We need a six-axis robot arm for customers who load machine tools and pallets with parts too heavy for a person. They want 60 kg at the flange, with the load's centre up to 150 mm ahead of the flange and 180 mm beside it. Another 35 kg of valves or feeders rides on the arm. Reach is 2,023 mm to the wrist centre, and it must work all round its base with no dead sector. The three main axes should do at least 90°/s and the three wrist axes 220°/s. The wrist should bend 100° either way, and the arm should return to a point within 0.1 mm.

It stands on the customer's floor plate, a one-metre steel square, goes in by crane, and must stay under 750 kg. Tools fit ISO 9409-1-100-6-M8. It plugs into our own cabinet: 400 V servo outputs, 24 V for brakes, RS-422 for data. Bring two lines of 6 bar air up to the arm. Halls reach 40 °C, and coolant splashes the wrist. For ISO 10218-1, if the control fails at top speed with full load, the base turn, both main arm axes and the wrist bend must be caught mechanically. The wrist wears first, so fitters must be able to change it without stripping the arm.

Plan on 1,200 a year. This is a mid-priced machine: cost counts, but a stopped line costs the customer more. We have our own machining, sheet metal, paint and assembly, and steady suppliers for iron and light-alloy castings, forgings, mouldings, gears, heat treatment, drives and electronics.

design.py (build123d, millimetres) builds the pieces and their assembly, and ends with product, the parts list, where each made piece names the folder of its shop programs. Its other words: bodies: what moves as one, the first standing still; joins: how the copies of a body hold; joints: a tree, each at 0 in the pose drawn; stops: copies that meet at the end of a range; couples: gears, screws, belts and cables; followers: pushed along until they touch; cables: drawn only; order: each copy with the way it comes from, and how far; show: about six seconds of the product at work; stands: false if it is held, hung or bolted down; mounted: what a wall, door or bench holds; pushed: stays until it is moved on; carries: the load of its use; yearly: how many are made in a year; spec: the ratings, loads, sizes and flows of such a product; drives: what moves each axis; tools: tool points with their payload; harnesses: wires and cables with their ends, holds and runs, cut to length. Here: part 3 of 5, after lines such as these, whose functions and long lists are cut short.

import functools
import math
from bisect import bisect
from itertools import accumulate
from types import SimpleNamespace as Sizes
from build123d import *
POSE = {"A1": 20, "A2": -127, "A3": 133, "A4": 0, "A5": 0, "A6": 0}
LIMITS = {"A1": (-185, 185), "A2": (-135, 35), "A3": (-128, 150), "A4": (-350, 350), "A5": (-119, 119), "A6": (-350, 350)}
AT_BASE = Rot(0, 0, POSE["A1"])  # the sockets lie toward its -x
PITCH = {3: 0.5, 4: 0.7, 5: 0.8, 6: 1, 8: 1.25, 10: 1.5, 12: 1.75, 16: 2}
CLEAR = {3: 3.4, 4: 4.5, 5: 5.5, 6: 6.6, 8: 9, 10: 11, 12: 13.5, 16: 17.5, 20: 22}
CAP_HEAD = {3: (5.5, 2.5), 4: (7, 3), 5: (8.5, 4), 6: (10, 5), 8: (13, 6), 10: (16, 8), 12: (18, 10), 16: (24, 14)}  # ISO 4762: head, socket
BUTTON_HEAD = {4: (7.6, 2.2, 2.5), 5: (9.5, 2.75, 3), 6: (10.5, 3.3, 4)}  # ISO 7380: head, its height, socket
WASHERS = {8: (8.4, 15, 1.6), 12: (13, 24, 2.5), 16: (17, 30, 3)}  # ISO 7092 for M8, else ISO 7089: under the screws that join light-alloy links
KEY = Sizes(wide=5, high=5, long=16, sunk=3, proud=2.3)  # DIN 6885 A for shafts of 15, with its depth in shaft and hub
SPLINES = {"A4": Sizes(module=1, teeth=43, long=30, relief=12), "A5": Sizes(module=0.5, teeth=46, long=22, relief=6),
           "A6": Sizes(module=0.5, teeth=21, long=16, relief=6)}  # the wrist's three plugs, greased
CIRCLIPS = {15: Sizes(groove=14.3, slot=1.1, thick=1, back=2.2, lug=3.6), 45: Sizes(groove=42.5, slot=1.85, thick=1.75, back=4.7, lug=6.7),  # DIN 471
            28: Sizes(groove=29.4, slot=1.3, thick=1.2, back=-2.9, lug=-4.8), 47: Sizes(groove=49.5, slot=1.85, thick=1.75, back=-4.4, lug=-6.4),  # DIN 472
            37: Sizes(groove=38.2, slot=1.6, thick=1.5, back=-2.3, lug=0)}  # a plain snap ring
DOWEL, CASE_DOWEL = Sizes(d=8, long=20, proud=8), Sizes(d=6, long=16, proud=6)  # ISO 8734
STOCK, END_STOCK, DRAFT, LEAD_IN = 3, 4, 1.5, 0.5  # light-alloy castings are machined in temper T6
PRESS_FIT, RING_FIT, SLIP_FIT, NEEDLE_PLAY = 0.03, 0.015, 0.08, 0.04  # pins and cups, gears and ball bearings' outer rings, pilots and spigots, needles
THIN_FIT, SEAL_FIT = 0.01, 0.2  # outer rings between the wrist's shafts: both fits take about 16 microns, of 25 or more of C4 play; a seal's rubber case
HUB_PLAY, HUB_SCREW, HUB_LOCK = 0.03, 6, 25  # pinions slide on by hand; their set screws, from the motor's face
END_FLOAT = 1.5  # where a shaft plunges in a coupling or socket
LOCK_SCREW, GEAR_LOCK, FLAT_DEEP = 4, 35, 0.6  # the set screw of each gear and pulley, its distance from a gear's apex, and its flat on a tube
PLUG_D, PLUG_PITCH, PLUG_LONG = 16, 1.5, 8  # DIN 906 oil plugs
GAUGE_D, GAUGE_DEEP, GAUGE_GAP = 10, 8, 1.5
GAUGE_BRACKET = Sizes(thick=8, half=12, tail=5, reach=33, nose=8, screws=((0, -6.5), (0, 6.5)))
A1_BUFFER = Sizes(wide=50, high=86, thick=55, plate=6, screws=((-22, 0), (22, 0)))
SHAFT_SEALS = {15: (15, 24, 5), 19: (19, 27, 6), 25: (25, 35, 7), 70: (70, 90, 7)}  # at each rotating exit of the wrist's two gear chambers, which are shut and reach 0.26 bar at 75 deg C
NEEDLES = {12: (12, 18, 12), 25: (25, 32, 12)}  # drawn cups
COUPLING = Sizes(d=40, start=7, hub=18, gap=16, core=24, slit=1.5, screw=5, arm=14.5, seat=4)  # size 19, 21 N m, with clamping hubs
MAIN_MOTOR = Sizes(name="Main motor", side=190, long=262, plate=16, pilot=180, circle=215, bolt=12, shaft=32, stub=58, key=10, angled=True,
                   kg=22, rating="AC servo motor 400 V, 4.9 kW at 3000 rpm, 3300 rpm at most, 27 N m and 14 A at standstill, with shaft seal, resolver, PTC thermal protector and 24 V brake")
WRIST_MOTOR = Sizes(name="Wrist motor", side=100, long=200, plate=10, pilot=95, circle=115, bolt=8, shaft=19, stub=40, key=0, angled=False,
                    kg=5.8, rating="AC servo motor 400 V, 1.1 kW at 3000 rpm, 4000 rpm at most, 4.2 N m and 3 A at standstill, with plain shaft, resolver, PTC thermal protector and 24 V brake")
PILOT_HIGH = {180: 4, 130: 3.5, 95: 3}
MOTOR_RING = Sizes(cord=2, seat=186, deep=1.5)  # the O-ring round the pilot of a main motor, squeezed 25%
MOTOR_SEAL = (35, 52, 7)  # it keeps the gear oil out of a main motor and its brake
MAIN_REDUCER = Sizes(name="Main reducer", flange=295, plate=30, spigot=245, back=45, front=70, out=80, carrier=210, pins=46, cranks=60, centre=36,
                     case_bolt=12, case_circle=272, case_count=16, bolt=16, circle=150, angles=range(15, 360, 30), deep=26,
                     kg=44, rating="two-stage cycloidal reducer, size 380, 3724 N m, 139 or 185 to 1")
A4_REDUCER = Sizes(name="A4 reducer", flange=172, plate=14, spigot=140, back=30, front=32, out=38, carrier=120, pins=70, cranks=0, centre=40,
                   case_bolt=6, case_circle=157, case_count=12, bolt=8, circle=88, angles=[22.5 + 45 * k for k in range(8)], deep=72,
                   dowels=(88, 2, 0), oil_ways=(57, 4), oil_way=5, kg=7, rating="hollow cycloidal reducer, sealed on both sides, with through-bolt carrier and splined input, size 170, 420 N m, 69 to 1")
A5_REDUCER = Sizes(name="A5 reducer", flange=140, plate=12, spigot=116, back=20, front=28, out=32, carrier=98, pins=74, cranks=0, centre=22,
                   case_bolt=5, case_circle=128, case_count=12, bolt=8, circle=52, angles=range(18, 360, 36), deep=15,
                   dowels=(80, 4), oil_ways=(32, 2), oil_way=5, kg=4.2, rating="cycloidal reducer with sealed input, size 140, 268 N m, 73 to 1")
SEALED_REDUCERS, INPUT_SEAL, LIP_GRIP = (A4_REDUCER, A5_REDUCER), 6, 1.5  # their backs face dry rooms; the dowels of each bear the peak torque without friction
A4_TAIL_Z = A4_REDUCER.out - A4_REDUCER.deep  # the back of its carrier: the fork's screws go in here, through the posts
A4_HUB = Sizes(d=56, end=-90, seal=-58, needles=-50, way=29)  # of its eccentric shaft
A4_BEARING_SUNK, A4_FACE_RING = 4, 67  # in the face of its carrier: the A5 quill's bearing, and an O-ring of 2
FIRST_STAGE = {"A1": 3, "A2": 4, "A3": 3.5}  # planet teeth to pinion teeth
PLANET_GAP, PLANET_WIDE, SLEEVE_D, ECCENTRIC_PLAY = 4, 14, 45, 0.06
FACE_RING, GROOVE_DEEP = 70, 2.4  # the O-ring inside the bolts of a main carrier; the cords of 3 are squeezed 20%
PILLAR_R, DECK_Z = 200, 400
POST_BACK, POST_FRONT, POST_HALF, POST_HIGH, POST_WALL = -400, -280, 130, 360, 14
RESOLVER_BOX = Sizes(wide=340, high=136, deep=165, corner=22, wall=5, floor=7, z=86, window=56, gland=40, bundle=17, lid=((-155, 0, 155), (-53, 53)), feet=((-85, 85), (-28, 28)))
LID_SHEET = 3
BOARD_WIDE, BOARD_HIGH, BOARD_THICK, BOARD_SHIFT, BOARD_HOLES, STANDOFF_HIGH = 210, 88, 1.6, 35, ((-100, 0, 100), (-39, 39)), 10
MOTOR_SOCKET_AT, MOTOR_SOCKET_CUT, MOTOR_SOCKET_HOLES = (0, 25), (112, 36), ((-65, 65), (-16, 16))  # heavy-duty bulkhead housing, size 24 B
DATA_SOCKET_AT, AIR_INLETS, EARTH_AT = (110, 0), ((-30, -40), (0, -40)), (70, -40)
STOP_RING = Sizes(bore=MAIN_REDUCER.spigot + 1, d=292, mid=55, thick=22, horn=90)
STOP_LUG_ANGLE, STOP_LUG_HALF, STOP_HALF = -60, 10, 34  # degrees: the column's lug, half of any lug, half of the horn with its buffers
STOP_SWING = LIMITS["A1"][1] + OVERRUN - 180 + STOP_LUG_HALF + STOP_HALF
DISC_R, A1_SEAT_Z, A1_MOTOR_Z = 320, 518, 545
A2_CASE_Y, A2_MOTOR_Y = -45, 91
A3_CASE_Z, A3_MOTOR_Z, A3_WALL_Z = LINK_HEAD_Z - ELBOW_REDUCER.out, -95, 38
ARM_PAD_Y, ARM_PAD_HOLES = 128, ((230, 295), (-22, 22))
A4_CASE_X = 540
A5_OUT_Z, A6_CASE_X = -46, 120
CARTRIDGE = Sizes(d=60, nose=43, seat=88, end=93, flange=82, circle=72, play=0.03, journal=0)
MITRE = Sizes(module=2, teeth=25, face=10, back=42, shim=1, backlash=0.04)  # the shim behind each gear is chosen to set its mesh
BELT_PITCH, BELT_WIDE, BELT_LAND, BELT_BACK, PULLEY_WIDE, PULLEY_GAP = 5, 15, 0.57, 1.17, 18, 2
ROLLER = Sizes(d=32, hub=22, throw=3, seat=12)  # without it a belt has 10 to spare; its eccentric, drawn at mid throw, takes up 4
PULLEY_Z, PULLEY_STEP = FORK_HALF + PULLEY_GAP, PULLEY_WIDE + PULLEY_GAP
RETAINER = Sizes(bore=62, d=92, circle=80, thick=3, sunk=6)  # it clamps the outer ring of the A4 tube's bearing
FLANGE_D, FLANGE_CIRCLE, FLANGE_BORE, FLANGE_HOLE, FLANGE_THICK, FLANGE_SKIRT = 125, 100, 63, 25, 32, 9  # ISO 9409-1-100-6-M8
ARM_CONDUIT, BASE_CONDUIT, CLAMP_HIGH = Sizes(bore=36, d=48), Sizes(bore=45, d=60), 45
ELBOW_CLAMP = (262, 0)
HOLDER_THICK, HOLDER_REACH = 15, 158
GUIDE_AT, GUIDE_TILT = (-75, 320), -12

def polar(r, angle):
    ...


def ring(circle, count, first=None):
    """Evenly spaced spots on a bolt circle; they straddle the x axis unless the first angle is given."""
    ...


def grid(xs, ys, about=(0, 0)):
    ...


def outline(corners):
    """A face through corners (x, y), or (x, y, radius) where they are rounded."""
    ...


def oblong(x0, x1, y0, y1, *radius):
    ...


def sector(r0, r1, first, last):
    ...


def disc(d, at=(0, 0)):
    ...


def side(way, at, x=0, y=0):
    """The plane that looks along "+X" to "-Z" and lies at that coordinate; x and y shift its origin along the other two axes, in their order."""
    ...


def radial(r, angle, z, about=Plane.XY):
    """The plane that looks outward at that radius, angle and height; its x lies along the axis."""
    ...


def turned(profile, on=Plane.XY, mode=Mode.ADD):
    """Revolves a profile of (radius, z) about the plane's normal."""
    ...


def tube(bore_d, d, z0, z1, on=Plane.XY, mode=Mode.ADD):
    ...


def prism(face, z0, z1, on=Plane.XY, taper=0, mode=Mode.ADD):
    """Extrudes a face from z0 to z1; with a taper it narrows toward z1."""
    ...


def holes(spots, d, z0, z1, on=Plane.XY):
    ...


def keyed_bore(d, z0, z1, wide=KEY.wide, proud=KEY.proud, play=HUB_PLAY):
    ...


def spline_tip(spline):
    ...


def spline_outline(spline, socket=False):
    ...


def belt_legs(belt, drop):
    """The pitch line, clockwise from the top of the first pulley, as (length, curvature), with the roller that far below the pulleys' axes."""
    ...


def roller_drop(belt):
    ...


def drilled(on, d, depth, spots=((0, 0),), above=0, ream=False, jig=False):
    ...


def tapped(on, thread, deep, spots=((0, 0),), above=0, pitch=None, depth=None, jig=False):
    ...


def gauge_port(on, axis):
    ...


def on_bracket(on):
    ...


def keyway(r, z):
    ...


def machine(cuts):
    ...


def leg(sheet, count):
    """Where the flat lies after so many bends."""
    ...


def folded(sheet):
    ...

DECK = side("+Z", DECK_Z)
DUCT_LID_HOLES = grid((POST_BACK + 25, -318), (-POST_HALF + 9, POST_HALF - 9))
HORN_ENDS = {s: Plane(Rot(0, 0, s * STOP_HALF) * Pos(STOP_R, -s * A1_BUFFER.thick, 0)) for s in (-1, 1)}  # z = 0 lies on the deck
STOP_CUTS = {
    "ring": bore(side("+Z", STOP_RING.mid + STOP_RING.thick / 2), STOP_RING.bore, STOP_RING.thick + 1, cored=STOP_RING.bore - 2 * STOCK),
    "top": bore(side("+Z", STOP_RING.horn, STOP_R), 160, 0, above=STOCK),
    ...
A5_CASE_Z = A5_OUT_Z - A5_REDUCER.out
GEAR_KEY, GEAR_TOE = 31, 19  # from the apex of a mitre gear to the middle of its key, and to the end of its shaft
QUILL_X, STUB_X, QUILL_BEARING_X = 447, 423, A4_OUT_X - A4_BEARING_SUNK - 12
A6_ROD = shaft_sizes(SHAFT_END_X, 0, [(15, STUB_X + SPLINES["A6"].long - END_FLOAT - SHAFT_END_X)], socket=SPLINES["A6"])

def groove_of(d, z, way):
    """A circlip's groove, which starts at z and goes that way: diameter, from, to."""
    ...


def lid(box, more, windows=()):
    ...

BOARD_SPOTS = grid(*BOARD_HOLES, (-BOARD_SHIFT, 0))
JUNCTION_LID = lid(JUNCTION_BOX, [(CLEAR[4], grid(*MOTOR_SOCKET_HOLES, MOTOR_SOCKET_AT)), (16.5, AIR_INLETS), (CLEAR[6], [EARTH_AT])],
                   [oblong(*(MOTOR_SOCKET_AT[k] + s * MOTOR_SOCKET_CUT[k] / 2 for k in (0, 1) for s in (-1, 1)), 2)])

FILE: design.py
RESOLVER_LID = lid(RESOLVER_BOX, [(CLEAR[3], BOARD_SPOTS), (25.5, [DATA_SOCKET_AT])])
DUCT_LID = Sizes(thick=LID_SHEET, corners=oblong(POST_BACK, -288, -POST_HALF, POST_HALF, 8), holes=[(CLEAR[5], DUCT_LID_HOLES)], bends=[])
COLUMN_BRACKET = Sizes(thick=6, corners=oblong(-18, 350, -55, 55, 12), holes=[(CLEAR[8], [(0, -28), (0, 28), (312, 0)])], bends=[(24, 55), (258, -55)])
# The arm bracket's flat runs from the load pad to the left (x) and up; its y points to the rear.
AIR_OUTLETS = [(206, 18), (206, -18)]
ARM_BRACKET = Sizes(thick=5, corners=[(-42, -212, 8), (215, -212, 20), (252, -40, 10), (188, -40, 10), (188, 40, 10), (322, 40, 10), (268, -225, 20), (170, -312, 30), (-42, -312, 8)],
                    holes=[(CLEAR[8], [(z, -x) for x, z in [*grid(*ARM_PAD_HOLES), ELBOW_CLAMP]]), (16.5, AIR_OUTLETS)], bends=[(104, 90)])
ON_LOAD_PAD = Plane((0, ARM_PAD_Y, 0), x_dir=(0, 0, -1), z_dir=(0, 1, 0)).location
# The hose guide is a channel; its first leg lies against the bracket's upright.
GUIDE_CLAMPS, GUIDE_BOLTS = [(0, 25), (0, 262)], [(-84, 125), (-84, 205)]
HOSE_GUIDE = Sizes(thick=3, corners=[(-60, -20), (60, -20), (118, 30, 10), (118, 290, 10), (-118, 290, 10), (-118, 30, 10)], holes=[(CLEAR[8], GUIDE_CLAMPS + GUIDE_BOLTS)], bends=[(-47, 90), (47, 90)])
ON_UPRIGHT = ON_LOAD_PAD * leg(ARM_BRACKET, 1)
IN_GUIDE = Pos(*GUIDE_AT, (ON_UPRIGHT * Pos(0, 0, ARM_BRACKET.thick)).position.Z) * Rot(0, 0, GUIDE_TILT - 90) * Pos(-GUIDE_BOLTS[0][0], 0, 0)
ARM_BRACKET.holes.append((CLEAR[8], [tuple((ON_UPRIGHT.inverse() * IN_GUIDE * Pos(*spot)).position)[:2] for spot in GUIDE_BOLTS]))


def sheet_piece(sizes):
    with BuildPart() as piece:
        folded(sizes)
    return piece.part


def make_junction_lid():
    return sheet_piece(JUNCTION_LID)


def make_resolver_lid():
    return sheet_piece(RESOLVER_LID)


def make_duct_lid():
    return sheet_piece(DUCT_LID)


def make_column_bracket():
    return sheet_piece(COLUMN_BRACKET)


def make_arm_bracket():
    return sheet_piece(ARM_BRACKET)


def make_hose_guide():
    return sheet_piece(HOSE_GUIDE)


def make_bearing_retainer():
    with BuildPart() as retainer:
        prism(disc(RETAINER.d), 0, RETAINER.thick)
        holes([(0, 0)], RETAINER.bore, 0, RETAINER.thick)
        holes(ring(RETAINER.circle, 4), CLEAR[4], 0, RETAINER.thick)
    return retainer.part


GAUGE_BRACKET_FLAT = oblong(-GAUGE_BRACKET.tail, GAUGE_BRACKET.reach + GAUGE_BRACKET.nose, -GAUGE_BRACKET.half, GAUGE_BRACKET.half, 4)
GAUGE_BRACKET_CUTS = {"screws": drilled(side("+Z", GAUGE_BRACKET.thick), 4.1, GAUGE_BRACKET.thick + 1, GAUGE_BRACKET.screws, jig=True), "gauge": gauge_port(on_bracket(Plane.XY), "A4")}


def make_gauge_bracket():
    with BuildPart() as bracket:
        prism(outline(GAUGE_BRACKET_FLAT), 0, GAUGE_BRACKET.thick)
        machine(GAUGE_BRACKET_CUTS)
    return bracket.part


HOSE_HOLDER = Sizes(bore=FLANGE_D + 0.3, d=149, half=14, reach=HOLDER_REACH, thick=HOLDER_THICK)
HOLDER_CUTS = {"clamp screw": tapped(radial(HOLDER_REACH, 0, HOLDER_THICK / 2), 8, 15, jig=True),
               **{f"set screw {a}": tapped(radial(HOSE_HOLDER.d / 2, a, HOLDER_THICK / 2), 6, 15, jig=True) for a in (135, 225)}}


def tabbed_ring(sizes, cuts):
    with BuildPart() as piece:
        with BuildSketch():
            Circle(sizes.d / 2)
            Rectangle(sizes.reach, 2 * sizes.half, align=(Align.MIN, Align.CENTER))
            Circle(sizes.bore / 2, mode=Mode.SUBTRACT)
        extrude(amount=sizes.thick)
        fillet([e for e in piece.edges().filter_by(Axis.Z) if abs(e.center().Y) > 1 and e.center().X < sizes.d / 2], 10)
        machine(cuts)
    return piece.part


def make_hose_holder():
    return tabbed_ring(HOSE_HOLDER, HOLDER_CUTS)


def make_resolver_board():
    with BuildPart() as board:
        prism(outline(oblong(-BOARD_WIDE / 2, BOARD_WIDE / 2, -BOARD_HIGH / 2, BOARD_HIGH / 2)), 0, BOARD_THICK)
        holes(grid(*BOARD_HOLES), 3.2, 0, BOARD_THICK)
    return board.part


# ================================================================ bought: servo motors; the flange face lies at z = 0, the shaft points to +z
def motor_outline(m, inset=0):
    with BuildSketch() as shape:
        RectangleRounded(m.side - 2 * inset, m.side - 2 * inset, m.side / 10)
        with Locations(ring(m.circle + 2 * m.bolt, 4)):  # flutes for the flange bolts
            Circle(2 * m.bolt + inset, mode=Mode.SUBTRACT)
    return shape.face()


def motor_sockets(m):
    """The mouths of the M23 power and resolver sockets, on the +y side."""
    if m.angled:
        return [side("-X", -26, m.side / 2 + 26, -m.long * k) for k in (0.62, 0.85)]
    return [side("+Y", m.side / 2 + 20, 0, -m.long * k) for k in (0.62, 0.85)]


def motor_socket(m, k):
    mouth = motor_sockets(m)[k]
    foot = side("+Y", m.side / 2, 0, mouth.origin.Z)
    prism(outline(oblong(-15, 15, -15, 15, 4)), -3, 40 if m.angled else 5, foot)
    tube(0, 25, -16, 0, mouth)
    turned([(0, 0), (10, 0), (10, -12), (7, -12), (7, -1), (0, -1)], mouth, Mode.SUBTRACT)  # round the contact insert


def motor_bearing(m):
    """Bore, outside and width."""
    return m.shaft + 3, m.side * 0.42, m.long * 0.06


def make_motor_housing(m):
    with BuildPart() as housing:
        prism((outline(oblong(-m.side / 2, m.side / 2, -m.side / 2, m.side / 2)) & disc(m.circle + 2.5 * m.bolt)).faces()[0], -m.plate, 0)
        prism(motor_outline(m), -0.74 * m.long, -m.plate)
        pilot, high = (m.pilot - SLIP_FIT) / 2, PILOT_HIGH[m.pilot]
        turned([(0, 0), (pilot, 0), (pilot, high - LEAD_IN), (pilot - LEAD_IN, high), (0, high)])
        motor_socket(m, 0)
        seat, neck = motor_bearing(m)[1] / 2, m.shaft / 2 + 2
        turned([(0, 5), (neck, 5), (neck, -0.03 * m.long), (seat, -0.03 * m.long), (seat, -0.1 * m.long), (0.38 * m.side, -0.1 * m.long), (0.38 * m.side, -m.long), (0, -m.long)], mode=Mode.SUBTRACT)
        holes(ring(m.circle, 4), CLEAR[m.bolt], -m.plate, 0)
        if m is MAIN_MOTOR:
            holes([(0, 0)], MOTOR_SEAL[1], -MOTOR_SEAL[2], high)
    return housing.part


def make_motor_end_cap(m):
    with BuildPart() as cap:
        prism(motor_outline(m, 1), -m.long, -0.74 * m.long)
        turned([(0.42 * m.side, -m.long), (m.side, -m.long), (m.side, -0.78 * m.long)], mode=Mode.SUBTRACT)
        turned([(0, -m.long - 4), (m.side / 10, -m.long - 4, 2), (m.side / 9, -m.long), (0, -m.long)])
        motor_socket(m, 1)
        head, seat = m.side / 19, -0.92 * m.long
        holes(ring(0.78 * m.side, 4), 1.7 * head, -m.long, seat)  # its four screws lie in pockets
        for spot in ring(0.78 * m.side, 4):
            prism(disc(head, spot) - Pos(spot) * hexagon(head / 2), seat - 0.6 * head, seat)
        holes([(0, 0)], motor_bearing(m)[1], -0.95 * m.long, 0)
    return cap.part


def make_motor_stator(m):
    inner, outer, z0, z1 = 0.23 * m.side, 0.38 * m.side, -0.52 * m.long, -0.18 * m.long
    head = 0.06 * m.long
    with BuildPart() as stator:
        tube(2 * inner, 2 * outer, z0, z1)
        turned(oblong(inner + 2, outer - 3, z0 - head, z1 + head, 4))  # winding heads
    return stator.part


def make_motor_rotor(m):
    journal, magnets = motor_bearing(m)[0] / 2, 0.23 * m.side - 1
    with BuildPart() as rotor:
        turned([(0, m.stub), (m.shaft / 2 - 1, m.stub), (m.shaft / 2, m.stub - 1), (m.shaft / 2, 0), (journal, 0), (journal, -0.09 * m.long), (journal + 2, -0.09 * m.long),
                (journal + 2, -0.18 * m.long), (magnets, -0.18 * m.long), (magnets, -0.52 * m.long), (journal + 2, -0.52 * m.long), (journal + 2, -0.75 * m.long),
                (journal, -0.75 * m.long), (journal, -0.93 * m.long), (0, -0.93 * m.long)])
        tube(0, 0.56 * m.side, -0.635 * m.long, -0.62 * m.long)  # brake disc
        if m.key:
            prism(outline(oblong(0, m.shaft / 2 + m.key / 3, -m.key / 2, m.key / 2)), 14, m.stub - 4)
    return rotor.part


def make_motor_brake(m):
    inner, gap, outer = m.shaft / 2 + 6, 0.29 * m.side, 0.38 * m.side
    with BuildPart() as brake:
        tube(2 * inner, 2 * outer, -0.74 * m.long, -0.6 * m.long)
        tube(0, 2 * gap, -0.635 * m.long - 0.2, -0.62 * m.long + 0.2, mode=Mode.SUBTRACT)
    return brake.part


def make_motor_resolver(m):
    with BuildPart() as resolver:
        tube(motor_bearing(m)[0] + 1, motor_bearing(m)[1], -0.92 * m.long, -0.84 * m.long)
    return resolver.part


def make_sealed_bearing(bore_d, d, wide):
    """Both rings and the balls as one piece, inside a bought unit"""
    r0, r1 = bore_d / 2 + 0.02, d / 2
    a, b = r0 + (r1 - r0) * 0.3, r1 - (r1 - r0) * 0.3
    with BuildPart() as bearing:
        turned([(r0, 0), (a, 0), (a, 0.3 * wide), (b, 0.3 * wide), (b, 0), (r1, 0), (r1, wide), (b, wide), (b, 0.7 * wide), (a, 0.7 * wide), (a, wide), (r0, wide)])
    return bearing.part


# ================================================================ bought: cycloidal reducers; lobes and gears stand just clear of their mates
def level(r, share):
    return round(share * (r.back + r.out) - r.back, 1)


DISC_LEVELS = ((0.22, 0.4), (0.42, 0.6))


def reducer_bearing(r):
    return round(r.spigot * 0.78), round(r.spigot * 0.93), round(0.16 * (r.back + r.out), 1)


def reducer_posts(r):
    """The carrier's posts, which pass through the discs: spots and diameter."""
    if r is A4_REDUCER:
        return [polar(r.circle / 2, a) for a in r.angles], 2 * r.bolt
    return (ring(2 * r.cranks, 3), 0.7 * r.cranks) if r.cranks else (ring(r.spigot * 0.6, 6), r.spigot / 9)


def throw(r):
    return round(r.spigot / 160, 1)

def make_reducer_case(r):
    spigot, seat, pins = (r.spigot - SLIP_FIT) / 2, reducer_bearing(r)[1] / 2, 0.44 * r.spigot
    tail = A4_TAIL_Z if r is A4_REDUCER else -r.back
    with BuildPart() as case:
        turned([(seat, tail), (spigot - 1, tail), (spigot, tail + 1), (spigot, 0), (r.flange / 2, 0), (r.flange / 2, r.plate), (spigot, r.plate), (spigot, r.front - 1),
                (spigot - 1, r.front), (seat, r.front), (seat, level(r, 0.62)), (pins, level(r, 0.62)), (pins, level(r, 0.2)), (seat, level(r, 0.2))])
        if r.cranks:
            extrude([Pos(0, 0, level(r, 0.21)) * disc(r.spigot / 32, spot) for spot in ring(2 * pins, r.pins)], amount=level(r, 0.61) - level(r, 0.21))
            tube(r.spigot + 1, r.spigot + 9, 0, GROOVE_DEEP, mode=Mode.SUBTRACT)  # O-ring groove
        if r is A5_REDUCER:  # the back cover, with the seat of the input seal
            hub = r.centre / 2 + INPUT_SEAL
            turned([(hub, -r.back), (seat, -r.back), (seat, 1.5 - r.back), (hub + 2, 1.5 - r.back), (hub + 2, INPUT_SEAL - r.back), (hub, INPUT_SEAL - r.back)])
        holes(ring(r.case_circle, r.case_count), CLEAR[r.case_bolt], 0, r.plate)
    return case.part


def make_reducer_carrier(r):
    journal, wide, pilot = reducer_bearing(r)[0] / 2, reducer_bearing(r)[2], (r.carrier - SLIP_FIT) / 2
    spots, post = reducer_posts(r)
    with BuildPart() as carrier:
        turned([(r.centre / 2, level(r, 0.62)), (journal, level(r, 0.62)), (journal, level(r, 0.62) + wide), (r.carrier / 2, level(r, 0.62) + wide + 1),
                (r.carrier / 2, r.front), (pilot, r.front + LEAD_IN), (pilot, r.out - LEAD_IN), (pilot - LEAD_IN, r.out), (r.centre / 2, r.out)])
        extrude([Pos(0, 0, level(r, 0.2)) * disc(post, spot) for spot in spots], amount=level(r, 0.62) - level(r, 0.2))
        tube(r.centre, 2 * journal, -r.back, level(r, 0.2))
        holes([polar(r.circle / 2, a) for a in r.angles], r.bolt, r.out - r.deep - 2, r.out)
        if r.cranks:
            holes(ring(2 * r.cranks, 3, 0), r.cranks / 2, -r.back, level(r, 0.76))
            holes([(0, 0)], SLEEVE_D + 9, r.out - 12, r.out)
            tube(FACE_RING - 1, FACE_RING + 7, r.out - GROOVE_DEEP, r.out, mode=Mode.SUBTRACT)
        if r is A5_REDUCER:
            holes([(0, 0)], r.spigot, -r.back, 2 - r.back)
            holes([(0, 0)], r.centre + 2 * INPUT_SEAL + 6, -r.back, INPUT_SEAL + 1 - r.back)
        if r in SEALED_REDUCERS:
            holes(ring(*r.dowels), DOWEL.d, r.out + DOWEL.proud - DOWEL.long, r.out)
            holes(ring(*r.oil_ways), r.oil_way, level(r, 0.6), r.out)
        if r is A4_REDUCER:
            tube(r.centre, 2 * journal, A4_TAIL_Z, -r.back)
            holes([(0, 0)], r.centre + 2 * INPUT_SEAL, A4_TAIL_Z, A4_TAIL_Z + INPUT_SEAL)
            holes(spots, CLEAR[r.bolt], A4_TAIL_Z, r.out)
            holes([(0, 0)], 47 - THIN_FIT, QUILL_BEARING_X - A4_CASE_X, r.out)  # centring bore; it takes a bearing 6005 and its circlip
            holes([(0, 0)], *groove_of(47, r.out - A4_BEARING_SUNK, 1))
            tube(A4_FACE_RING - 1, A4_FACE_RING + 4.4, r.out - MOTOR_RING.deep, r.out, mode=Mode.SUBTRACT)
    return carrier.part


def make_reducer_disc(r, way):
    """The two discs lie half a turn apart: way is 1 or -1."""
    e, lobes, (z0, z1) = throw(r), r.pins - 1, (level(r, k) for k in DISC_LEVELS[way < 0])
    mean = r.spigot * (0.44 - (1 / 64 if r.cranks else 0)) - 2 * e - 0.2
    at = lambda radius, k: Vector(polar(radius, 360 * k / lobes)) + Vector(way * e, 0)
    flanks = [Edge.make_three_point_arc(at(mean, k / 2), at(mean + e * (-1) ** k, (k + 0.5) / 2), at(mean, (k + 1) / 2)) for k in range(2 * lobes)]
    spots, post = reducer_posts(r)
    with BuildPart() as plate:
        prism(Face(Wire(flanks)) if r.cranks else disc(2 * (mean + e), (way * e, 0)), z0, z1)
        holes([(x + way * e, y) for x, y in spots], post + 2 * e + 1, z0, z1)
        if r.cranks:
            holes([(x + way * e, y) for x, y in ring(2 * r.cranks, 3, 0)], 0.7 * r.cranks, z0, z1)
        holes([(0, 0)], r.centre + 6 + 2 * e + 0.2, z0, z1)
    return plate.part


def pinion_r(r, axis):
    return r.cranks / (1 + FIRST_STAGE[axis])


def make_reducer_crank(r, axis):
    """A crank with its planet gear, which is drawn at its pitch circle"""
    with BuildPart() as crank:
        tube(0, r.cranks / 2, -r.back - PLANET_GAP, level(r, 0.76))
        tube(0, 2 * (r.cranks - pinion_r(r, axis)) - 0.4, -r.back - PLANET_GAP - PLANET_WIDE, -r.back - PLANET_GAP)
        for way, (low, high) in zip((1, -1), DISC_LEVELS):
            prism(disc(0.7 * r.cranks, (way * throw(r), 0)), level(r, low), level(r, high))
    return crank.part


def make_input_pinion(r, axis):
    """In the motor's frame: a keyed sleeve, a neck, and the pinion, which ends reach from the motor's face."""
    m, planets = MAIN_MOTOR, r.back + PLANET_GAP
    reach, neck = {"A1": (A1_MOTOR_Z - DECK_Z + planets + PLANET_WIDE + 1, 32), "A2": (A2_MOTOR_Y - A2_CASE_Y - planets + 1, 28), "A3": (A3_CASE_Z - A3_MOTOR_Z - planets + 1, 25)}[axis]
    with BuildPart() as pinion:
        turned([(0, 5), (SLEEVE_D / 2, 5), (SLEEVE_D / 2, m.stub + 5), (neck / 2, m.stub + 8), (neck / 2, reach - PLANET_WIDE - 4),
                (pinion_r(r, axis) - 0.2, reach - PLANET_WIDE - 2), (pinion_r(r, axis) - 0.2, reach), (0, reach)])
        keyed_bore(m.shaft, 4, m.stub, m.key, m.key / 3 + 0.3)
        holes([(0, HUB_LOCK)], HUB_SCREW, -SLEEVE_D / 2, 0, Plane.YZ)
    return pinion.part


def make_reducer_input(r):
    """The eccentric shaft of a wrist reducer, with the end that takes its tube, pulley or gear."""
    with BuildPart() as eccentric:
        tube(0, r.centre - ECCENTRIC_PLAY, -r.back - 2, level(r, 0.72))
        for way, (low, high) in zip((1, -1), DISC_LEVELS):
            prism(disc(r.centre + 6, (way * throw(r), 0)), level(r, low), level(r, high))
        for z0, z1 in ((level(r, 0.2) + 0.05, level(r, 0.22)), (level(r, 0.6), level(r, 0.62) - 0.05)):  # thrust collars
            tube(0, r.centre + 3, z0, z1)
        if r is A4_REDUCER:
            socket, seal, needles = SPLINES["A4"], SHAFT_SEALS[25], NEEDLES[25]
            tip, floor = spline_tip(socket) / 2, A4_HUB.end + socket.long
            tube(0, r.centre - ECCENTRIC_PLAY, A4_HUB.end, -r.back)
            tube(0, A4_HUB.d, A4_HUB.end, A4_TAIL_Z - 2)
            turned([(0, A4_HUB.end), (tip + 3, A4_HUB.end), (tip - 3, A4_HUB.end + 5), (tip - 3, floor), (seal[1] / 2 + LEAD_IN, floor), (seal[1] / 2, floor + 1), (seal[1] / 2, A4_HUB.seal + seal[2]),
                    (needles[1] / 2, A4_HUB.seal + seal[2]), (needles[1] / 2, A4_HUB.needles + needles[2]), (A4_HUB.way / 2, A4_HUB.needles + needles[2]), (A4_HUB.way / 2, r.out), (0, r.out)], mode=Mode.SUBTRACT)
            prism(spline_outline(socket, True), A4_HUB.end, floor, mode=Mode.SUBTRACT)
        else:
            end, shoulder = (-PULLEY_Z - PULLEY_WIDE - A5_CASE_Z, -r.back - 2) if r is A5_REDUCER else (GEAR_TOE - A6_CASE_X, CARTRIDGE.nose - A6_CASE_X)
            turned([(0, end), (7, end), (7.5, end + LEAD_IN), (7.5, shoulder), (9.97, shoulder), (9.97, 0), (0, 0)])
            machine({"keyway": keyway(7.5, end + (PULLEY_WIDE / 2 if r is A5_REDUCER else GEAR_KEY - GEAR_TOE))})
    return eccentric.part


# ================================================================ bought: drive parts
def hub_bore(d, long):
    """Tight on its shaft; on solid shafts it has a keyway."""
    if d == 15:
        keyed_bore(d, 0, long, play=-RING_FIT)
    else:
        holes([(0, 0)], d - PRESS_FIT, 0, long)


def make_mitre_gear(bore_d):
    """Straight teeth on the back cone's involute; the apex lies at the origin and the hub toward +z."""
    m, cone = MITRE.module, MITRE.module * MITRE.teeth / math.sqrt(2)
    base, involute = cone * math.cos(math.radians(20)), lambda a: math.tan(a) - a
    half = lambda r: (math.pi * m / 2 - MITRE.backlash) / (2 * cone) + involute(math.radians(20)) - involute(math.acos(min(base / r, 1)))
    flank = [(r * math.cos(half(r)) - cone, r * math.sin(half(r))) for r in (cone - 1.6 * m, base, cone - m / 2, cone, cone + m / 2, cone + m)]
    heel = Plane((cone / math.sqrt(2), 0, cone / math.sqrt(2)), x_dir=(1, 0, -1), z_dir=(1, 0, 1))
    corners = [heel.from_local_coords(p) for p in flank + [(x, -y) for x, y in flank[::-1]]]
    toe, root, hub = 1 - MITRE.face / cone, heel.from_local_coords((-1.25 * m, 0)), bore_d / 2 + 2.5
    tooth = Solid.make_loft([Wire.make_polygon([c * k for c in corners]) for k in (toe + 0.005, 0.995)], ruled=True)
    with BuildPart() as gear:
        turned([(0, root.Z * toe), (root.X * toe, root.Z * toe), (root.X, root.Z), (root.X, root.Z + 2), (hub + 4, root.Z + 4),
                (hub + 4, MITRE.back - 1), (hub, MITRE.back - 1), (hub, MITRE.back), (0, MITRE.back)])
        add([Rot(0, 0, 360 * k / MITRE.teeth) * tooth for k in range(MITRE.teeth)])
        hub_bore(bore_d, MITRE.back)
        holes([(0, GEAR_LOCK)], LOCK_SCREW, 0, hub + 4, Plane.YZ)
    return gear.part


BELT_TOOTH = ((0.7, 1.9), (1.45, 0))


def make_pulley(teeth, bore_d):
    """It has one flange: those of a pair lie on opposite sides of their belt."""
    r = teeth * BELT_PITCH / (2 * math.pi) - BELT_LAND
    groove = ((-1.75, r), (-1, r - 2.2), (1, r - 2.2), (1.75, r))
    with BuildPart() as pulley:
        prism(outline([polar(radius, 360 * k / teeth + math.degrees(u / radius)) for k in range(teeth) for u, radius in groove]), 0, PULLEY_WIDE)
        tube(0, 2 * r + 5, 0, 1)
        hub_bore(bore_d, PULLEY_WIDE)
        holes([(0, PULLEY_WIDE / 2)], LOCK_SCREW, 0, r, Plane.YZ)
    return pulley.part


def make_belt(sizes):
    legs = belt_legs(sizes, roller_drop(sizes))
    ends = [0, *accumulate(long for long, _ in legs)]

    def point(s, deep):
        """So far along the pitch line, and so deep inside it."""
        at, s = Pos(0, sizes.teeth * BELT_PITCH / (2 * math.pi)), s % ends[-1]
        for (long, curve), start in zip(legs, ends):
            run = min(max(s - start, 0), long)
            at = at * (Pos(0, 1 / curve) * Rot(0, 0, math.degrees(run * curve)) * Pos(0, -1 / curve) if curve else Pos(run, 0))
        return tuple((at * Pos(0, -deep)).position)[:2]

    back = [[point(s, -BELT_BACK) for s in (a, (a + b) / 2, b)] for a, b in zip(ends, ends[1:])]
    tooth = [(-u, deep) for u, deep in BELT_TOOTH[::-1]] + list(BELT_TOOTH)
    z0, z1 = (PULLEY_WIDE - BELT_WIDE) / 2, (PULLEY_WIDE + BELT_WIDE) / 2
    with BuildPart() as belt:
        prism(Face(Wire([Edge.make_three_point_arc(c, b, a) if curve else Edge.make_line(c, a) for (a, b, c), (_, curve) in zip(back[::-1], legs[::-1])])), z0, z1)
        prism(outline([point(s + u, BELT_LAND + deep) for s in range(0, sizes.long, BELT_PITCH) for u, deep in tooth]), z0, z1, mode=Mode.SUBTRACT)
    return belt.part


ROLLER_RACE = (9, 13)  # the balls are drawn as a rib of the eccentric


def make_roller_eccentric(foot):
    """About the roller's axis; its foot reaches that far below z = 0."""
    with BuildPart() as eccentric:
        tube(0, ROLLER.hub, -foot, PULLEY_STEP)
        tube(0, ROLLER.hub + 4, *ROLLER_RACE)
        holes([(ROLLER.throw, 0)], 8.2, -foot, PULLEY_STEP)
        holes([(ROLLER.throw, 0)], 13.5, ROLLER.seat, PULLEY_STEP)
        prism(Pos(-7.3, 0) * hexagon(4), PULLEY_STEP - 6, PULLEY_STEP, mode=Mode.SUBTRACT)  # a key turns it here
    return eccentric.part


def make_tension_roller():
    with BuildPart() as roller:
        tube(ROLLER.hub + 0.1, ROLLER.d, PULLEY_GAP, PULLEY_STEP)
        holes([(0, 0)], ROLLER.hub + 4.1, ROLLER_RACE[0] - 0.05, ROLLER_RACE[1] + 0.05)
    return roller.part


SLEEVE_LONG = 2 * COUPLING.hub + COUPLING.gap
CLAMP_SCREWS = (COUPLING.hub / 2, SLEEVE_LONG - COUPLING.hub / 2)


def clamping_slit(long, heights):
    """A slit along -x, and the holes of the screws that draw it shut."""
    across, spots = side("-Y", 0), [(-COUPLING.arm, z) for z in heights]
    prism(outline(oblong(-COUPLING.d, 0, -COUPLING.slit / 2, COUPLING.slit / 2)), 0, long, mode=Mode.SUBTRACT)
    holes(spots, COUPLING.screw, -COUPLING.d, 0, across)
    holes(spots, CLEAR[COUPLING.screw], 0, COUPLING.seat, across)
    holes(spots, CAP_HEAD[COUPLING.screw][0] + 0.3, COUPLING.seat, COUPLING.d, across)


def make_jaw_hub(bore_d):
    top = COUPLING.hub + COUPLING.gap - END_FLOAT
    with BuildPart() as part:
        tube(bore_d, COUPLING.d, 0, COUPLING.hub)
        for angle in (0, 120, 240):
            prism(sector(COUPLING.core / 2 + 0.3, COUPLING.d / 2, angle - 15, angle + 15), COUPLING.hub, top)
        chamfer(part.edges().group_by(Axis.Z)[-1].filter_by(GeomType.LINE), LEAD_IN)
        clamping_slit(COUPLING.hub, CLAMP_SCREWS[:1])
    return part.part


def make_coupling_spider():
    with BuildPart() as spider:
        tube(WRIST_MOTOR.shaft + 1, COUPLING.core, 0, COUPLING.gap - END_FLOAT)
        for angle in range(30, 360, 60):
            prism(sector(COUPLING.core / 2 - 1, COUPLING.d / 2, angle - 15, angle + 15), 0, COUPLING.gap - END_FLOAT)
    return spider.part


def make_clamp_coupling():
    step = WRIST_MOTOR.stub - COUPLING.start
    with BuildPart() as sleeve:
        tube(A6_ROD.steps[0][0], COUPLING.d, 0, SLEEVE_LONG)
        holes([(0, 0)], WRIST_MOTOR.shaft, 0, step)
        clamping_slit(SLEEVE_LONG, CLAMP_SCREWS)
        prism(outline(oblong(-COUPLING.d, 0, -COUPLING.d, COUPLING.d)), step, step + COUPLING.slit, mode=Mode.SUBTRACT)  # each end grips by itself
    return sleeve.part


def make_key(sizes):
    with BuildPart() as key:
        with BuildSketch():
            SlotOverall(sizes.long, sizes.wide)
        extrude(amount=sizes.high)
        chamfer(key.faces().sort_by(Axis.Z)[0].edges() + key.faces().sort_by(Axis.Z)[-1].edges(), 0.3)
    return key.part


def make_circlip(d):
    """As it sits in its groove; back and lug point outward from a shaft, inward from a bore."""
    c, r = CIRCLIPS[d], CIRCLIPS[d].groove / 2
    with BuildPart() as circlip:
        small, large = sorted((disc(c.groove), disc(c.groove + 1.6 * c.back, (0.2 * c.back, 0))), key=lambda face: face.area)
        prism(large, 0, c.thick)
        prism(small, 0, c.thick, mode=Mode.SUBTRACT)
        prism(sector(*sorted((r + c.back / 4, r + c.lug)), 148, 212), 0, c.thick)
        prism(sector(r / 2, 2 * r, 170, 190), 0, c.thick, mode=Mode.SUBTRACT)
        holes([polar(r + c.lug / 2, a) for a in (159, 201)], 1.7, 0, c.thick)
    return circlip.part


def make_snap_ring(d):
    c = CIRCLIPS[d]
    with BuildPart() as snap_ring:
        prism(sector(c.groove / 2 + c.back, c.groove / 2, -160, 160), 0, c.thick)
    return snap_ring.part


def make_needle_bearing(bore_d, d, wide):
    return make_ring(bore_d + NEEDLE_PLAY, d + PRESS_FIT, wide)


def make_ring(bore_d, d, wide, lead_in=0):
    with BuildPart() as part:
        tube(bore_d, d, 0, wide)
        if lead_in:
            chamfer(part.edges().filter_by(GeomType.CIRCLE), lead_in)
    return part.part


def make_inner_ring(bore_d, d, wide):
    return make_ring(bore_d, bore_d + 0.32 * (d - bore_d), wide)


def make_outer_ring(bore_d, d, wide):
    inner, lip = bore_d / 2 + 0.16 * (d - bore_d) + 0.05, d / 2 - 0.16 * (d - bore_d)
    with BuildPart() as part:
        turned([(inner, 0.3), (lip, 0.3), (lip, 0), (d / 2, 0), (d / 2, wide), (lip, wide), (lip, wide - 0.3), (inner, wide - 0.3)])
    return part.part


def make_lip_seal(bore_d, d, wide):
    r0, r1, skin = bore_d / 2, d / 2, (d - bore_d) / 8
    with BuildPart() as seal:
        turned([(r0 + skin, 0), (r1, 0), (r1, wide), (r1 - skin, wide), (r1 - skin, skin), (r0 + 2 * skin, skin), (r0 + skin, wide * 0.9), (r0, wide * 0.8), (r0, wide * 0.6)])
    return seal.part


def make_shaft_seal(bore_d, d, wide):
    return make_lip_seal(bore_d - 2 * SEAL_FIT, d + SEAL_FIT, wide)


def make_o_ring(bore_d, cord=3):
    with BuildPart() as o_ring:
        Torus((bore_d + cord) / 2, cord / 2)
    return o_ring.part


# ================================================================ bought: fasteners and fittings
def hexagon(flats):
    return outline([polar(flats / math.sqrt(3), 60 * k) for k in range(6)])


def make_screw(standard, d, long):
    tip = [(0, -long), (d / 2 - 0.5, -long), (d / 2, 0.5 - long), (d / 2, 0)]
    with BuildPart() as screw:
        if standard == "ISO4762":
            (head, flats), high = CAP_HEAD[d], d
            turned([*tip, (head / 2, 0), (head / 2, 0.9 * d), (head / 2 - d / 10, d), (0, d)])
        elif standard == "ISO7380":
            head, high, flats = BUTTON_HEAD[d]
            turned([*tip, (head / 2, 0), (head / 2, 0.15 * high), (0.42 * head, 0.55 * high), (0.24 * head, high), (0, high)])
        else:
            high, flats = 0, d / 2
            turned([*tip, (0, 0)])
        prism(hexagon(flats), high - 0.55 * (high or d), high, mode=Mode.SUBTRACT)
    return screw.part


NUTS = {4: (7, 3.2), 6: (10, 5.2), 8: (13, 6.8), 16: (19, 4), 25: (30, 3.5), 40: (46, 5), 63: (68, 6)}  # across flats, height
LOCK_WASHER, LUG_THICK = (6.4, 11, 0.7), 1  # DIN 6798 A, its teeth


def make_nut(d):
    with BuildPart() as nut:
        prism(hexagon(NUTS[d][0]), 0, NUTS[d][1])
        holes([(0, 0)], d, 0, NUTS[d][1])
    return nut.part


def make_standoff():
    with BuildPart() as standoff:
        prism(hexagon(5.5), 0, STANDOFF_HIGH)
        holes([(0, 0)], 3, 0, STANDOFF_HIGH)
    return standoff.part


def make_screw_plug():
    with BuildPart() as plug:
        tube(0, PLUG_D, -PLUG_LONG - 1, -1)
        prism(hexagon(8), -6, 0, mode=Mode.SUBTRACT)
    return plug.part


def make_gauge_cartridge(reach):
    """Its pin is drawn as its spring holds it, clear of the notch"""
    with BuildPart() as part:
        turned([(0, -reach), (1.5, 1.5 - reach), (1.5, 2 - reach), (4, 2 - reach), (4, 0), (0, 0)])  # the pin in its guide
        tube(0, GAUGE_D, -GAUGE_DEEP, 0)
        prism(hexagon(13), 0, 5)
        turned([(0, 5), (7, 5), (7, 15, 2), (0, 15)])  # its dust cap
    return part.part


def make_breather():
    with BuildPart() as breather:
        turned([(0, -8), (5, -8), (5, 5), (7, 5), (7, 15, 2), (0, 15)])
        prism(hexagon(13), 0, 5)
        holes([(0, 0)], 6, -8, 12)
    return breather.part


def make_buffer(sizes):
    with BuildPart() as buffer:
        turned([(0, -10), (4, -10), (4, 0), (sizes.d / 2, 0), (sizes.d / 2, sizes.thick, 3), (0, sizes.thick)])
    return buffer.part


def make_block_buffer():
    with BuildPart() as buffer:
        prism(outline(oblong(-A1_BUFFER.high / 2, A1_BUFFER.high / 2, -A1_BUFFER.wide / 2, A1_BUFFER.wide / 2, 3)), 0, A1_BUFFER.thick)
        holes(A1_BUFFER.screws, CLEAR[8], 0, A1_BUFFER.plate)
        holes(A1_BUFFER.screws, 14, A1_BUFFER.plate, A1_BUFFER.thick)
    return buffer.part


def make_cap(d, deep):
    with BuildPart() as cap:
        r = (d + PRESS_FIT) / 2
        turned([(0, 3), (r + 3, 3, 2), (r + 3, 0), (r, 0), (r, 1 - deep), (r - 1, -deep), (r - 2.5, -deep), (r - 2.5, 0), (0, 0)])
    return cap.part


def make_end_cover(d, wide):
    with BuildPart() as cover:
        r = (d + PRESS_FIT) / 2
        turned([(r - 2, 0), (r - LEAD_IN, 0), (r, LEAD_IN), (r, wide), (0, wide), (0, wide - 2), (r - 2, wide - 2)])
    return cover.part


GLAND_THREAD, GLAND_HIGH = 14, 22


def make_cable_gland(box):
    """Its insert has a slit hole for each cable, drawn as one"""
    with BuildPart() as gland:
        turned([(0, -GLAND_THREAD), (box.gland / 2, -GLAND_THREAD), (box.gland / 2, GLAND_HIGH, 5), (0, GLAND_HIGH)])
        prism(hexagon(NUTS[box.gland][0]), 0, 14)
        r = box.bundle / 2
        turned([(0, -GLAND_THREAD), (r + 8, -GLAND_THREAD), (r, 4), (r, GLAND_HIGH - 4), (r + 3, GLAND_HIGH), (0, GLAND_HIGH)], mode=Mode.SUBTRACT)
    return gland.part


CLAMP_FOOT = 7


def make_conduit_clamp(d):
    """It stands on z = 0 on one M8 screw; the conduit runs along x."""
    along, r = side("+X", 0, 0, CLAMP_HIGH), d / 2
    with BuildPart() as clamp:
        turned([(0, -20), (r + 10, -20, 4), (r + 10, 20, 4), (0, 20)], along)
        prism(outline(oblong(-17, 17, -24, 24, 5)), 0, 30)
        prism(outline(oblong(-12, 12, -r - 16, r + 16, 4)), CLAMP_HIGH - 7, CLAMP_HIGH + 7)  # hinge and catch
        turned([(0, -20), (r + 3, -20), (r, -14), (r, 14), (r + 3, 20), (0, 20)], along, Mode.SUBTRACT)
        holes([(0, 0)], 15, CLAMP_FOOT, 90)
        holes([(0, 0)], CLEAR[8], 0, CLAMP_FOOT)
    return clamp.part


def make_cable_clip(d):
    """A cushioned clip on one M6 screw; the cables run along x beside it."""
    with BuildPart() as clip:
        prism(outline(oblong(-7, 7, -8, d / 2 + 12, 3)), 0, 3)
        holes([(0, 0)], CLEAR[6], 0, 3)
        tube(d, d + 6, -8, 8, side("+X", 0, d / 2 + 12, d / 2 + 4))
    return clip.part


def make_motor_socket():
    x, y = MOTOR_SOCKET_CUT[0] / 2 - 1, MOTOR_SOCKET_CUT[1] / 2 - 1
    with BuildPart() as socket:
        prism(outline(oblong(-70, 70, -22, 22, 4)), 0, 5)
        prism(outline(oblong(-60, 60, -21, 21, 5)), 5, 28)
        prism(outline(oblong(-x, x, -y, y, 3)), -16, 0)  # the insert
        prism(outline(oblong(-x, x, -y, y, 3)), 12, 28, mode=Mode.SUBTRACT)
        holes(grid(range(-44, 45, 8), (-9, 0, 9)), 3, 4, 12)
        holes(grid(*MOTOR_SOCKET_HOLES), CLEAR[4], 0, 5)
    return socket.part


def make_bulkhead(d, collar, inside, outside, bore_d):
    """A socket or hose union that a nut holds in a lid."""
    with BuildPart() as part:
        tube(0, d, -inside, outside)
        prism(hexagon(collar), 0, 5)
        holes([(0, 0)], bore_d, -inside if bore_d < 10 else 6, outside)
    return part.part


# ================================================================ where each copy sits, on which body, and in what order it goes in
PIECES, PLACES, BODIES, JOINS, JOINTS, COUPLES = {}, {}, {"base": []}, [], [], []
ORANGE, BLACK, GREY = "#e8650f paint", "#1b1b1d paint", "#77797a paint"
UP = Location()
FLIP = Rot(180, 0, 0)


def made(material, finish):
    return {"material": material, "finish": finish}


def bought(name, finish="steel", material="steel", grams=None, **more):
    return {"bought": name, "finish": finish, "material": material, **({"grams": round(grams)} if grams else {}), **more}


def thread(d, z0, z1, male=True, pitch=None, at=(0, 0)):
    return {"male": male, "d": d, "pitch": pitch or PITCH[d], "from": [*at, z0], "to": [*at, z1]}


def point(at, *local):
    return [round(v, 3) for v in (at * Pos(*local or (0, 0, 0))).position]


def way(at, *local):
    return [round(v, 6) for v in (at * Pos(*local or (0, 0, 1))).position - at.position]


def fit(name, body_name, *places, piece=None):
    """Adds copies of a piece to a body, and gives their names."""
    if piece:
        PIECES[name] = piece if "bought" in piece else {"folder": name.lower().replace(" ", "_"), **piece}
    first = len(PLACES.setdefault(name, [])) + 1
    PLACES[name] += places
    names = [f"{name}-{first + k}" for k in range(len(places))]
    BODIES.setdefault(body_name, []).extend(names)
    return names


def put(names, at, travel, *local):
    """A step of assembly: the copies come in along the z of that frame, or along the direction given in it."""
    return {"put": names, "from": way(at, *local), "travel": travel}


def group(name, steps, at, travel, *local):
    return [{"group": name, "steps": steps}, put(["@" + name], at, travel, *local)]


def join(first, second, how="press"):
    JOINS.extend([a, b, how] for a in first for b in second)
    return first


def seats(at, cut, lift=0):
    """A frame over each hole of a cut, on a piece that lies at that place."""
    return [at * cut.on.location * Pos(*spot, lift) for spot in cut.spots]


def screws(d, long, body_name, places, standard="ISO4762", painted=False):
    kind = {"ISO4762": "Cap screw", "ISO7380": "Button screw", "ISO4026": "Set screw"}[standard]
    piece = {"bought": f"{standard} M{d}x{long}", "finish": ORANGE if painted else "blackened steel"}
    return put(fit(f"{'Painted screw' if painted else kind} M{d}x{long}", body_name, *places, piece=piece), places[0], long + 5)


def bolted(d, long, body_name, places, painted=False):
    """Screws on washers."""
    piece = {"bought": f"ISO7089 M{d}", "finish": ORANGE} if painted else bought(f"hardened washer ISO 7092, {' x '.join(map(str, WASHERS[d]))}", "blackened steel")
    return [put(fit(f"Washer M{d}", body_name, *places, piece=piece), places[0], long + 5), screws(d, long, body_name, [at * Pos(0, 0, WASHERS[d][2]) for at in places], painted=painted)]


def nuts(d, body_name, places):
    piece = {"bought": f"ISO4032 M{d}"} if d < 16 else bought(f"hex lock nut M{d}x1.5", "nickel", "brass", threads=[thread(d, 0, NUTS[d][1], False, 1.5)])
    return put(fit(f"Nut M{d}", body_name, *places, piece=piece), places[0], 18)


def key(body_name, at, r, z):
    piece = bought(f"parallel key DIN6885 A {KEY.wide} x {KEY.high} x {KEY.long}, steel C45", material="steel C45")
    return put(fit("Key", body_name, at * side("+X", r - KEY.sunk, 0, z).location, piece=piece), at, 6, 1, 0, 0)


def circlip(d, body_name, at, travel):
    """It lies on the plane of that frame, and comes from above it."""
    c = CIRCLIPS[d]
    kind = "shaft circlip DIN 471" if c.groove < d else "bore circlip DIN 472" if c.lug else "bore circlip without lugs, SB"
    piece = bought(f"{kind} {d} x {c.thick}, groove {c.groove} x {c.slot}", "blackened steel", "spring steel", flexible=True)
    return put(fit(f"Circlip {d}", body_name, at, piece=piece), at, travel)


def shaft_seal(d, body_name, at, holder):
    """Its back lies on the plane of that frame, and its lip points along z, to the grease."""
    piece = bought(f"rotary shaft seal {' x '.join(map(str, SHAFT_SEALS[d]))}, FKM, with pressure lip", "black rubber", "rubber FKM")
    return join(fit(f"Shaft seal {d}", body_name, at, piece=piece), holder)


def needle_bearing(d, body_name, at, holder):
    piece = bought(f"drawn cup needle bearing HK{d}{NEEDLES[d][2]}, {' x '.join(map(str, NEEDLES[d]))}, greased", material="bearing steel")
    return join(fit(f"Needle bearing {d}", body_name, at, piece=piece), holder)


def dowels(sizes, body_name, places, holder):
    piece = bought(f"hardened dowel pin {sizes.d} m6 x {sizes.long}, steel, ISO 8734", material="hardened steel")
    return put(join(fit(f"Dowel {sizes.d}x{sizes.long}", body_name, *[at * Pos(0, 0, sizes.proud - sizes.long) for at in places], piece=piece), holder), places[0], sizes.long)


def hinge(name, on, moves, at, *axis, **more):
    limits = {"range": [v - POSE[name] for v in LIMITS[name]]} if name in LIMITS else {}
    JOINTS.append({"name": name, "type": "hinge", "on": on, "moves": moves, "at": point(at), "axis": way(at, *axis), **limits, **more})


def couple(follows, drive, follower, driver, **how):
    COUPLES.append({"follows": follows, "drive": drive, "between": [follower[0], driver[0]], **how})


BEARINGS = {"6002": (15, 32, 9), "6005": (25, 47, 12), "61805": (25, 37, 7), "61814": (70, 90, 10), "61909": (45, 68, 12), "6902": (15, 28, 7)}


def bearing(size, at, inner_body, shaft_copy, outer_body, housing_copy):
    """All have rubbing seals on both sides, and C4 play for their two tight rings."""
    piece = bought(f"sealed ball bearing {size}-2RS C4, {' x '.join(map(str, BEARINGS[size]))}", material="bearing steel")
    return join(fit(f"Bearing {size} inner ring", inner_body, at, piece=piece), shaft_copy) + join(fit(f"Bearing {size} outer ring", outer_body, at, piece=piece), housing_copy)


MOTORS = {}


def motor(axis, m, at, on, rotor_body):
    """A motor's parts, with their shares of its mass."""
    part = lambda name, share, finish, material, body_name, *places: fit(f"{m.name} {name}", body_name, *places, piece=bought(m.rating, finish, material, 1000 * m.kg * share))
    unit = Sizes(m=m, at=at, housing=part("housing", 0.2, BLACK, "aluminium", on, at), cap=part("end cap", 0.08, BLACK, "aluminium", on, at),
                 stator=part("stator", 0.37, "copper", "steel", on, at), rotor=part("rotor", 0.22, "steel", "steel", rotor_body, at))
    unit.all = (unit.housing + unit.cap + unit.stator + unit.rotor + part("brake", 0.09, "zinc steel", "steel", on, at) + part("resolver", 0.01, "brass", "steel", on, at)
                + part("bearing", 0.015, "steel", "bearing steel", on, at * Pos(0, 0, -0.09 * m.long), at * Pos(0, 0, -0.81 * m.long)))
    if m is MAIN_MOTOR:
        unit.all += part("shaft seal", 0.001, "black rubber", "rubber FKM", on, at * Pos(0, 0, -MOTOR_SEAL[2]))
    MOTORS[axis] = unit
    return unit


def reducer_seal(r):
    return r.carrier, reducer_bearing(r)[1], round(0.07 * (r.back + r.out))


def rear_seal(r):
    return *reducer_bearing(r)[:2], reducer_seal(r)[2]


def input_seal(r):
    return r.centre - LIP_GRIP, r.centre + 2 * INPUT_SEAL, INPUT_SEAL


def reducer(axis, r, at, case_body, carrier_body, turn=0):
    """A reducer's parts; turn is the carrier's angle in its case."""
    part = lambda name, share, body_name, *places, finish="steel", material="steel", **more: fit(f"{r.name} {name}", body_name, *places, piece=bought(r.rating, finish, material, 1000 * r.kg * share, **more))
    out = at * Rot(0, 0, turn)
    spots = [polar(r.circle / 2, a) for a in r.angles]
    unit = Sizes(case=part("case", 0.29, case_body, at, finish="blackened steel"),
                 carrier=part("carrier", 0.35, carrier_body, out, threads=[thread(r.bolt, r.out, r.out - r.deep, False, at=spot) for spot in spots if r is not A4_REDUCER]),
                 case_seats=[at * Pos(*spot, r.plate) for spot in ring(r.case_circle, r.case_count)], carrier_seats=lambda lift: [out * Pos(*spot, r.out + lift) for spot in spots])
    unit.all = (unit.case + unit.carrier + part("rear disc", 0.07, carrier_body, out) + part("front disc", 0.07, carrier_body, out)
                + part("bearing", 0.035, case_body, at * Pos(0, 0, level(r, 0.62)), at * Pos(0, 0, level(r, 0.2) - reducer_bearing(r)[2]), material="bearing steel")
                + part("lip seal", 0.003, case_body, at * Pos(0, 0, r.front) * FLIP, finish="black rubber", material="rubber FKM"))
    if r.cranks:
        unit.all += part(f"{axis} crank", 0.042, carrier_body, *[out * Pos(*spot) for spot in ring(2 * r.cranks, 3, 0)])
        unit.o_ring = fit(f"{r.name} O-ring", case_body, at * Pos(0, 0, GROOVE_DEEP / 2), piece={"bought": f"ORING {r.spigot + 2}x3", "material": "rubber NBR"})
        unit.face_ring = fit("Carrier O-ring", carrier_body, at * Pos(0, 0, r.out - GROOVE_DEEP / 2), piece={"bought": f"ORING {FACE_RING}x3", "material": "rubber NBR"})
        unit.pinion = lambda place: part(f"{axis} pinion", 0, f"{axis} rotor", place, threads=[hub_thread(SLEEVE_D, MAIN_MOTOR.shaft)])
    else:
        unit.input = part("eccentric shaft", 0, f"{axis} input", at)
        unit.all += unit.input
    if r in SEALED_REDUCERS:
        holder, tail = (carrier_body, A4_TAIL_Z) if r is A4_REDUCER else (case_body, -r.back)
        unit.all += part("input seal", 0.002, holder, at * Pos(0, 0, tail), finish="black rubber", material="rubber FKM")
        unit.dowels = dowels(DOWEL, carrier_body, [out * Pos(*spot, r.out) for spot in ring(*r.dowels)], unit.carrier)
    if r is A4_REDUCER:
        unit.all += part("rear seal", 0.003, case_body, at * Pos(0, 0, A4_TAIL_Z), finish="black rubber", material="rubber FKM")
        unit.face_ring = fit("Fork O-ring", carrier_body, at * Pos(0, 0, r.out - MOTOR_RING.deep / 2), piece={"bought": f"ORING {A4_FACE_RING}x{MOTOR_RING.cord}", "material": "rubber NBR"})
    return unit


def hub_thread(hub_d, shaft_d):
    return thread(HUB_SCREW, 0, 0, False) | {"from": [-hub_d / 2, 0, HUB_LOCK], "to": [-shaft_d / 2, 0, HUB_LOCK]}


def hub_screw(body_name, at, shaft_d):
    """It bears on the shaft, opposite the key."""
    return screws(HUB_SCREW, HUB_SCREW, body_name, [at * side("-X", -shaft_d / 2 - HUB_SCREW, 0, HUB_LOCK).location], "ISO4026") | {"travel": 85}


def main_drive(axis, m, at, on, gear, ratio, long, travel):
    """A motor with its pinion, and its four bolts."""
    unit = motor(axis, m, at, on, f"{axis} rotor")
    pinion = gear.pinion(at)
    o_ring = {"bought": f"ORING {m.pilot}x{MOTOR_RING.cord}", "material": "rubber NBR"}
    sealing = [put(fit(f"{m.name} O-ring", on, at * Pos(0, 0, MOTOR_RING.deep / 2), piece=o_ring), at, 75)] if m is MAIN_MOTOR else []
    hinge(f"{axis} rotor", on, f"{axis} rotor", at)
    couple(f"{axis} rotor", axis, pinion, gear.all[-1:], ratio=ratio, unit=True)
    return [*group(f"{axis} drive", [{"put": unit.all}, *sealing, put(pinion, at, 60), hub_screw(f"{axis} rotor", at, m.shaft)], at, travel, 0, 0, -1), motor_bolts(unit, on, long)]


def motor_bolts(unit, on, long):
    return screws(unit.m.bolt, long, on, [unit.at * Pos(*spot, -unit.m.plate) * FLIP for spot in ring(unit.m.circle, 4)])


def ports(body_name, at, cuts, holder):
    """The screw plugs and notch pins of a piece."""
    steps = []
    for name, cut in cuts.items():
        seat = seats(at, cut)[0]
        if "oil" in name.split():
            piece = bought("screw plug DIN906 M16x1.5", "zinc steel", threads=[thread(PLUG_D, -1, -1 - PLUG_LONG, pitch=PLUG_PITCH)])
            steps.append(put(fit("Screw plug", body_name, seat, piece=piece), seat, 14))
        elif name.endswith("notch"):
            steps.append(put(join(fit("Notch pin", body_name, seat, piece=made("steel C45", "blackened steel")), holder), seat, 12))
    return steps


def gauge(body_name, at, cut):
    piece = bought(f"mastering gauge cartridge M10, sprung pin {cut.reach} long, with dust cap", "stainless steel", threads=[thread(GAUGE_D, 0, -GAUGE_DEEP)])
    return put(fit(f"Gauge cartridge {cut.reach}", body_name, *seats(at, cut), piece=piece), seats(at, cut)[0], cut.reach + 5)


def gauge_bracket(body_name, at):
    copy = fit("Gauge bracket", body_name, at, piece=made("mild steel S235", "blackened steel"))
    return [put(copy, at, 10), screws(4, 16, body_name, seats(at, GAUGE_BRACKET_CUTS["screws"])), gauge(body_name, at, GAUGE_BRACKET_CUTS["gauge"])]


def buffer_piece(name, **more):
    return bought(f"polyurethane stop buffer 95 Shore A on a steel plate, {name}", "#c8641e plastic", "polyurethane rubber", **more)


def buffers(body_name, at, cuts, sizes):
    piece = buffer_piece(f"{sizes.d} x {sizes.thick}, stud M8 x 10", threads=[thread(8, 0, -10)])
    return [put(fit(f"Buffer {sizes.d}x{sizes.thick}", body_name, *seats(at, cut), piece=piece), seats(at, cut)[0], 12) for name, cut in cuts.items() if name.endswith("buffer")]


def lock_washer(body_name, at):
    """Its teeth bite through paint."""
    return put(fit("Lock washer", body_name, at, piece=bought("serrated lock washer DIN6798 A M6, for earth points", "zinc steel")), at, 20)


EARTHS = {}


def earth_screw(name, body_name, at, long=12):
    """It clamps one ring lug, whose wire leaves along x."""
    steps = [lock_washer(body_name, at), screws(6, long, body_name, [at * Pos(0, 0, LOCK_WASHER[2] + LUG_THICK)])]
    EARTHS[name] = {"on": steps[1]["put"][0], "by": "ring M6", "at": point(at, 0, 0, LOCK_WASHER[2]), "out": way(at, 1, 0, 0), "row": way(at)}
    return steps


HOLDS = {}


def clamp(name, body_name, at, sheet=0, long=20, d=ARM_CONDUIT.d):
    """A conduit clamp with its screw; on sheet metal a nut takes the screw."""
    copy = fit(f"Conduit clamp {d}", body_name, at, piece=bought(f"hinged conduit holder, {d} mm, for one M8 screw", "black plastic", "PA6-GF30", 95))
    HOLDS[name] = {"by": copy[0], "at": point(at, 0, 0, CLAMP_HIGH), "along": way(at, 1, 0, 0)}
    return [put(copy, at, 20), screws(8, 25 if sheet > LID_SHEET else long, body_name, [at * Pos(0, 0, CLAMP_FOOT)]) | {"travel": 100}, *([nuts(8, body_name, [at * Pos(0, 0, -sheet) * FLIP])] if sheet else [])]

def clip(name, body_name, at, d):
    copy = fit(f"Cable clip {d}", body_name, at, piece=bought(f"cushioned cable clip {d} mm, for M6", BLACK))
    HOLDS[name] = {"by": copy[0], "at": point(at, 0, d / 2 + 12, d / 2 + 4), "along": way(at, 1, 0, 0)}
    return [put(copy, at, 20), screws(6, 12, body_name, [at * Pos(0, 0, 3)], "ISO7380")]


def unions(body_name, at, spots, thick=LID_SHEET):
    """Bulkhead unions in a sheet whose inside lies at that place."""
    piece = bought("push-in bulkhead union for 8 mm hose, M16x1.5", "nickel", "brass", threads=[thread(16, 0, -16, pitch=1.5)])
    outside, inside = through(at, spots, thick - LID_SHEET)
    return [put(fit("Air union", body_name, *outside, piece=piece), at, 25), nuts(16, body_name, inside)]


def through(at, spots, lift=0):
    """Frames on the outside of a lid, and on its inside."""
    return [at * Pos(*spot, LID_SHEET + lift) for spot in spots], [at * Pos(*spot) * FLIP for spot in spots]


# ---------------------------------------------------------------- base and A1
AT_A1, AT_STOP = AT_BASE * DECK.location, AT_BASE * Pos(0, 0, DECK_Z) * Rot(0, 0, STOP_LUG_ANGLE + 180)
hinge("A1", "base", "column", AT_A1, 0, 0, -1)
hinge("trailing stop", "base", "trailing stop", AT_STOP * Pos(0, 0, STOP_RING.mid), range=[-STOP_SWING, STOP_SWING])
base = fit("Base", "base", AT_BASE, piece=made("ductile iron", ORANGE))
column = fit("Column", "column", UP, piece=made("ductile iron", ORANGE))
a1 = reducer("A1", MAIN_REDUCER, AT_A1, "base", "column", -POSE["A1"])
stop_ring = fit("Trailing stop", "trailing stop", AT_STOP, piece=made("ductile iron", "blackened steel"))
stop_cuts = [STOP_CUTS[f"buffer screws {s}"] for s in HORN_ENDS]
stop_buffers = fit("Block buffer", "trailing stop", *[AT_STOP * cut.on.location for cut in stop_cuts], piece=buffer_piece(f"{A1_BUFFER.high} x {A1_BUFFER.wide} x {A1_BUFFER.thick}"))
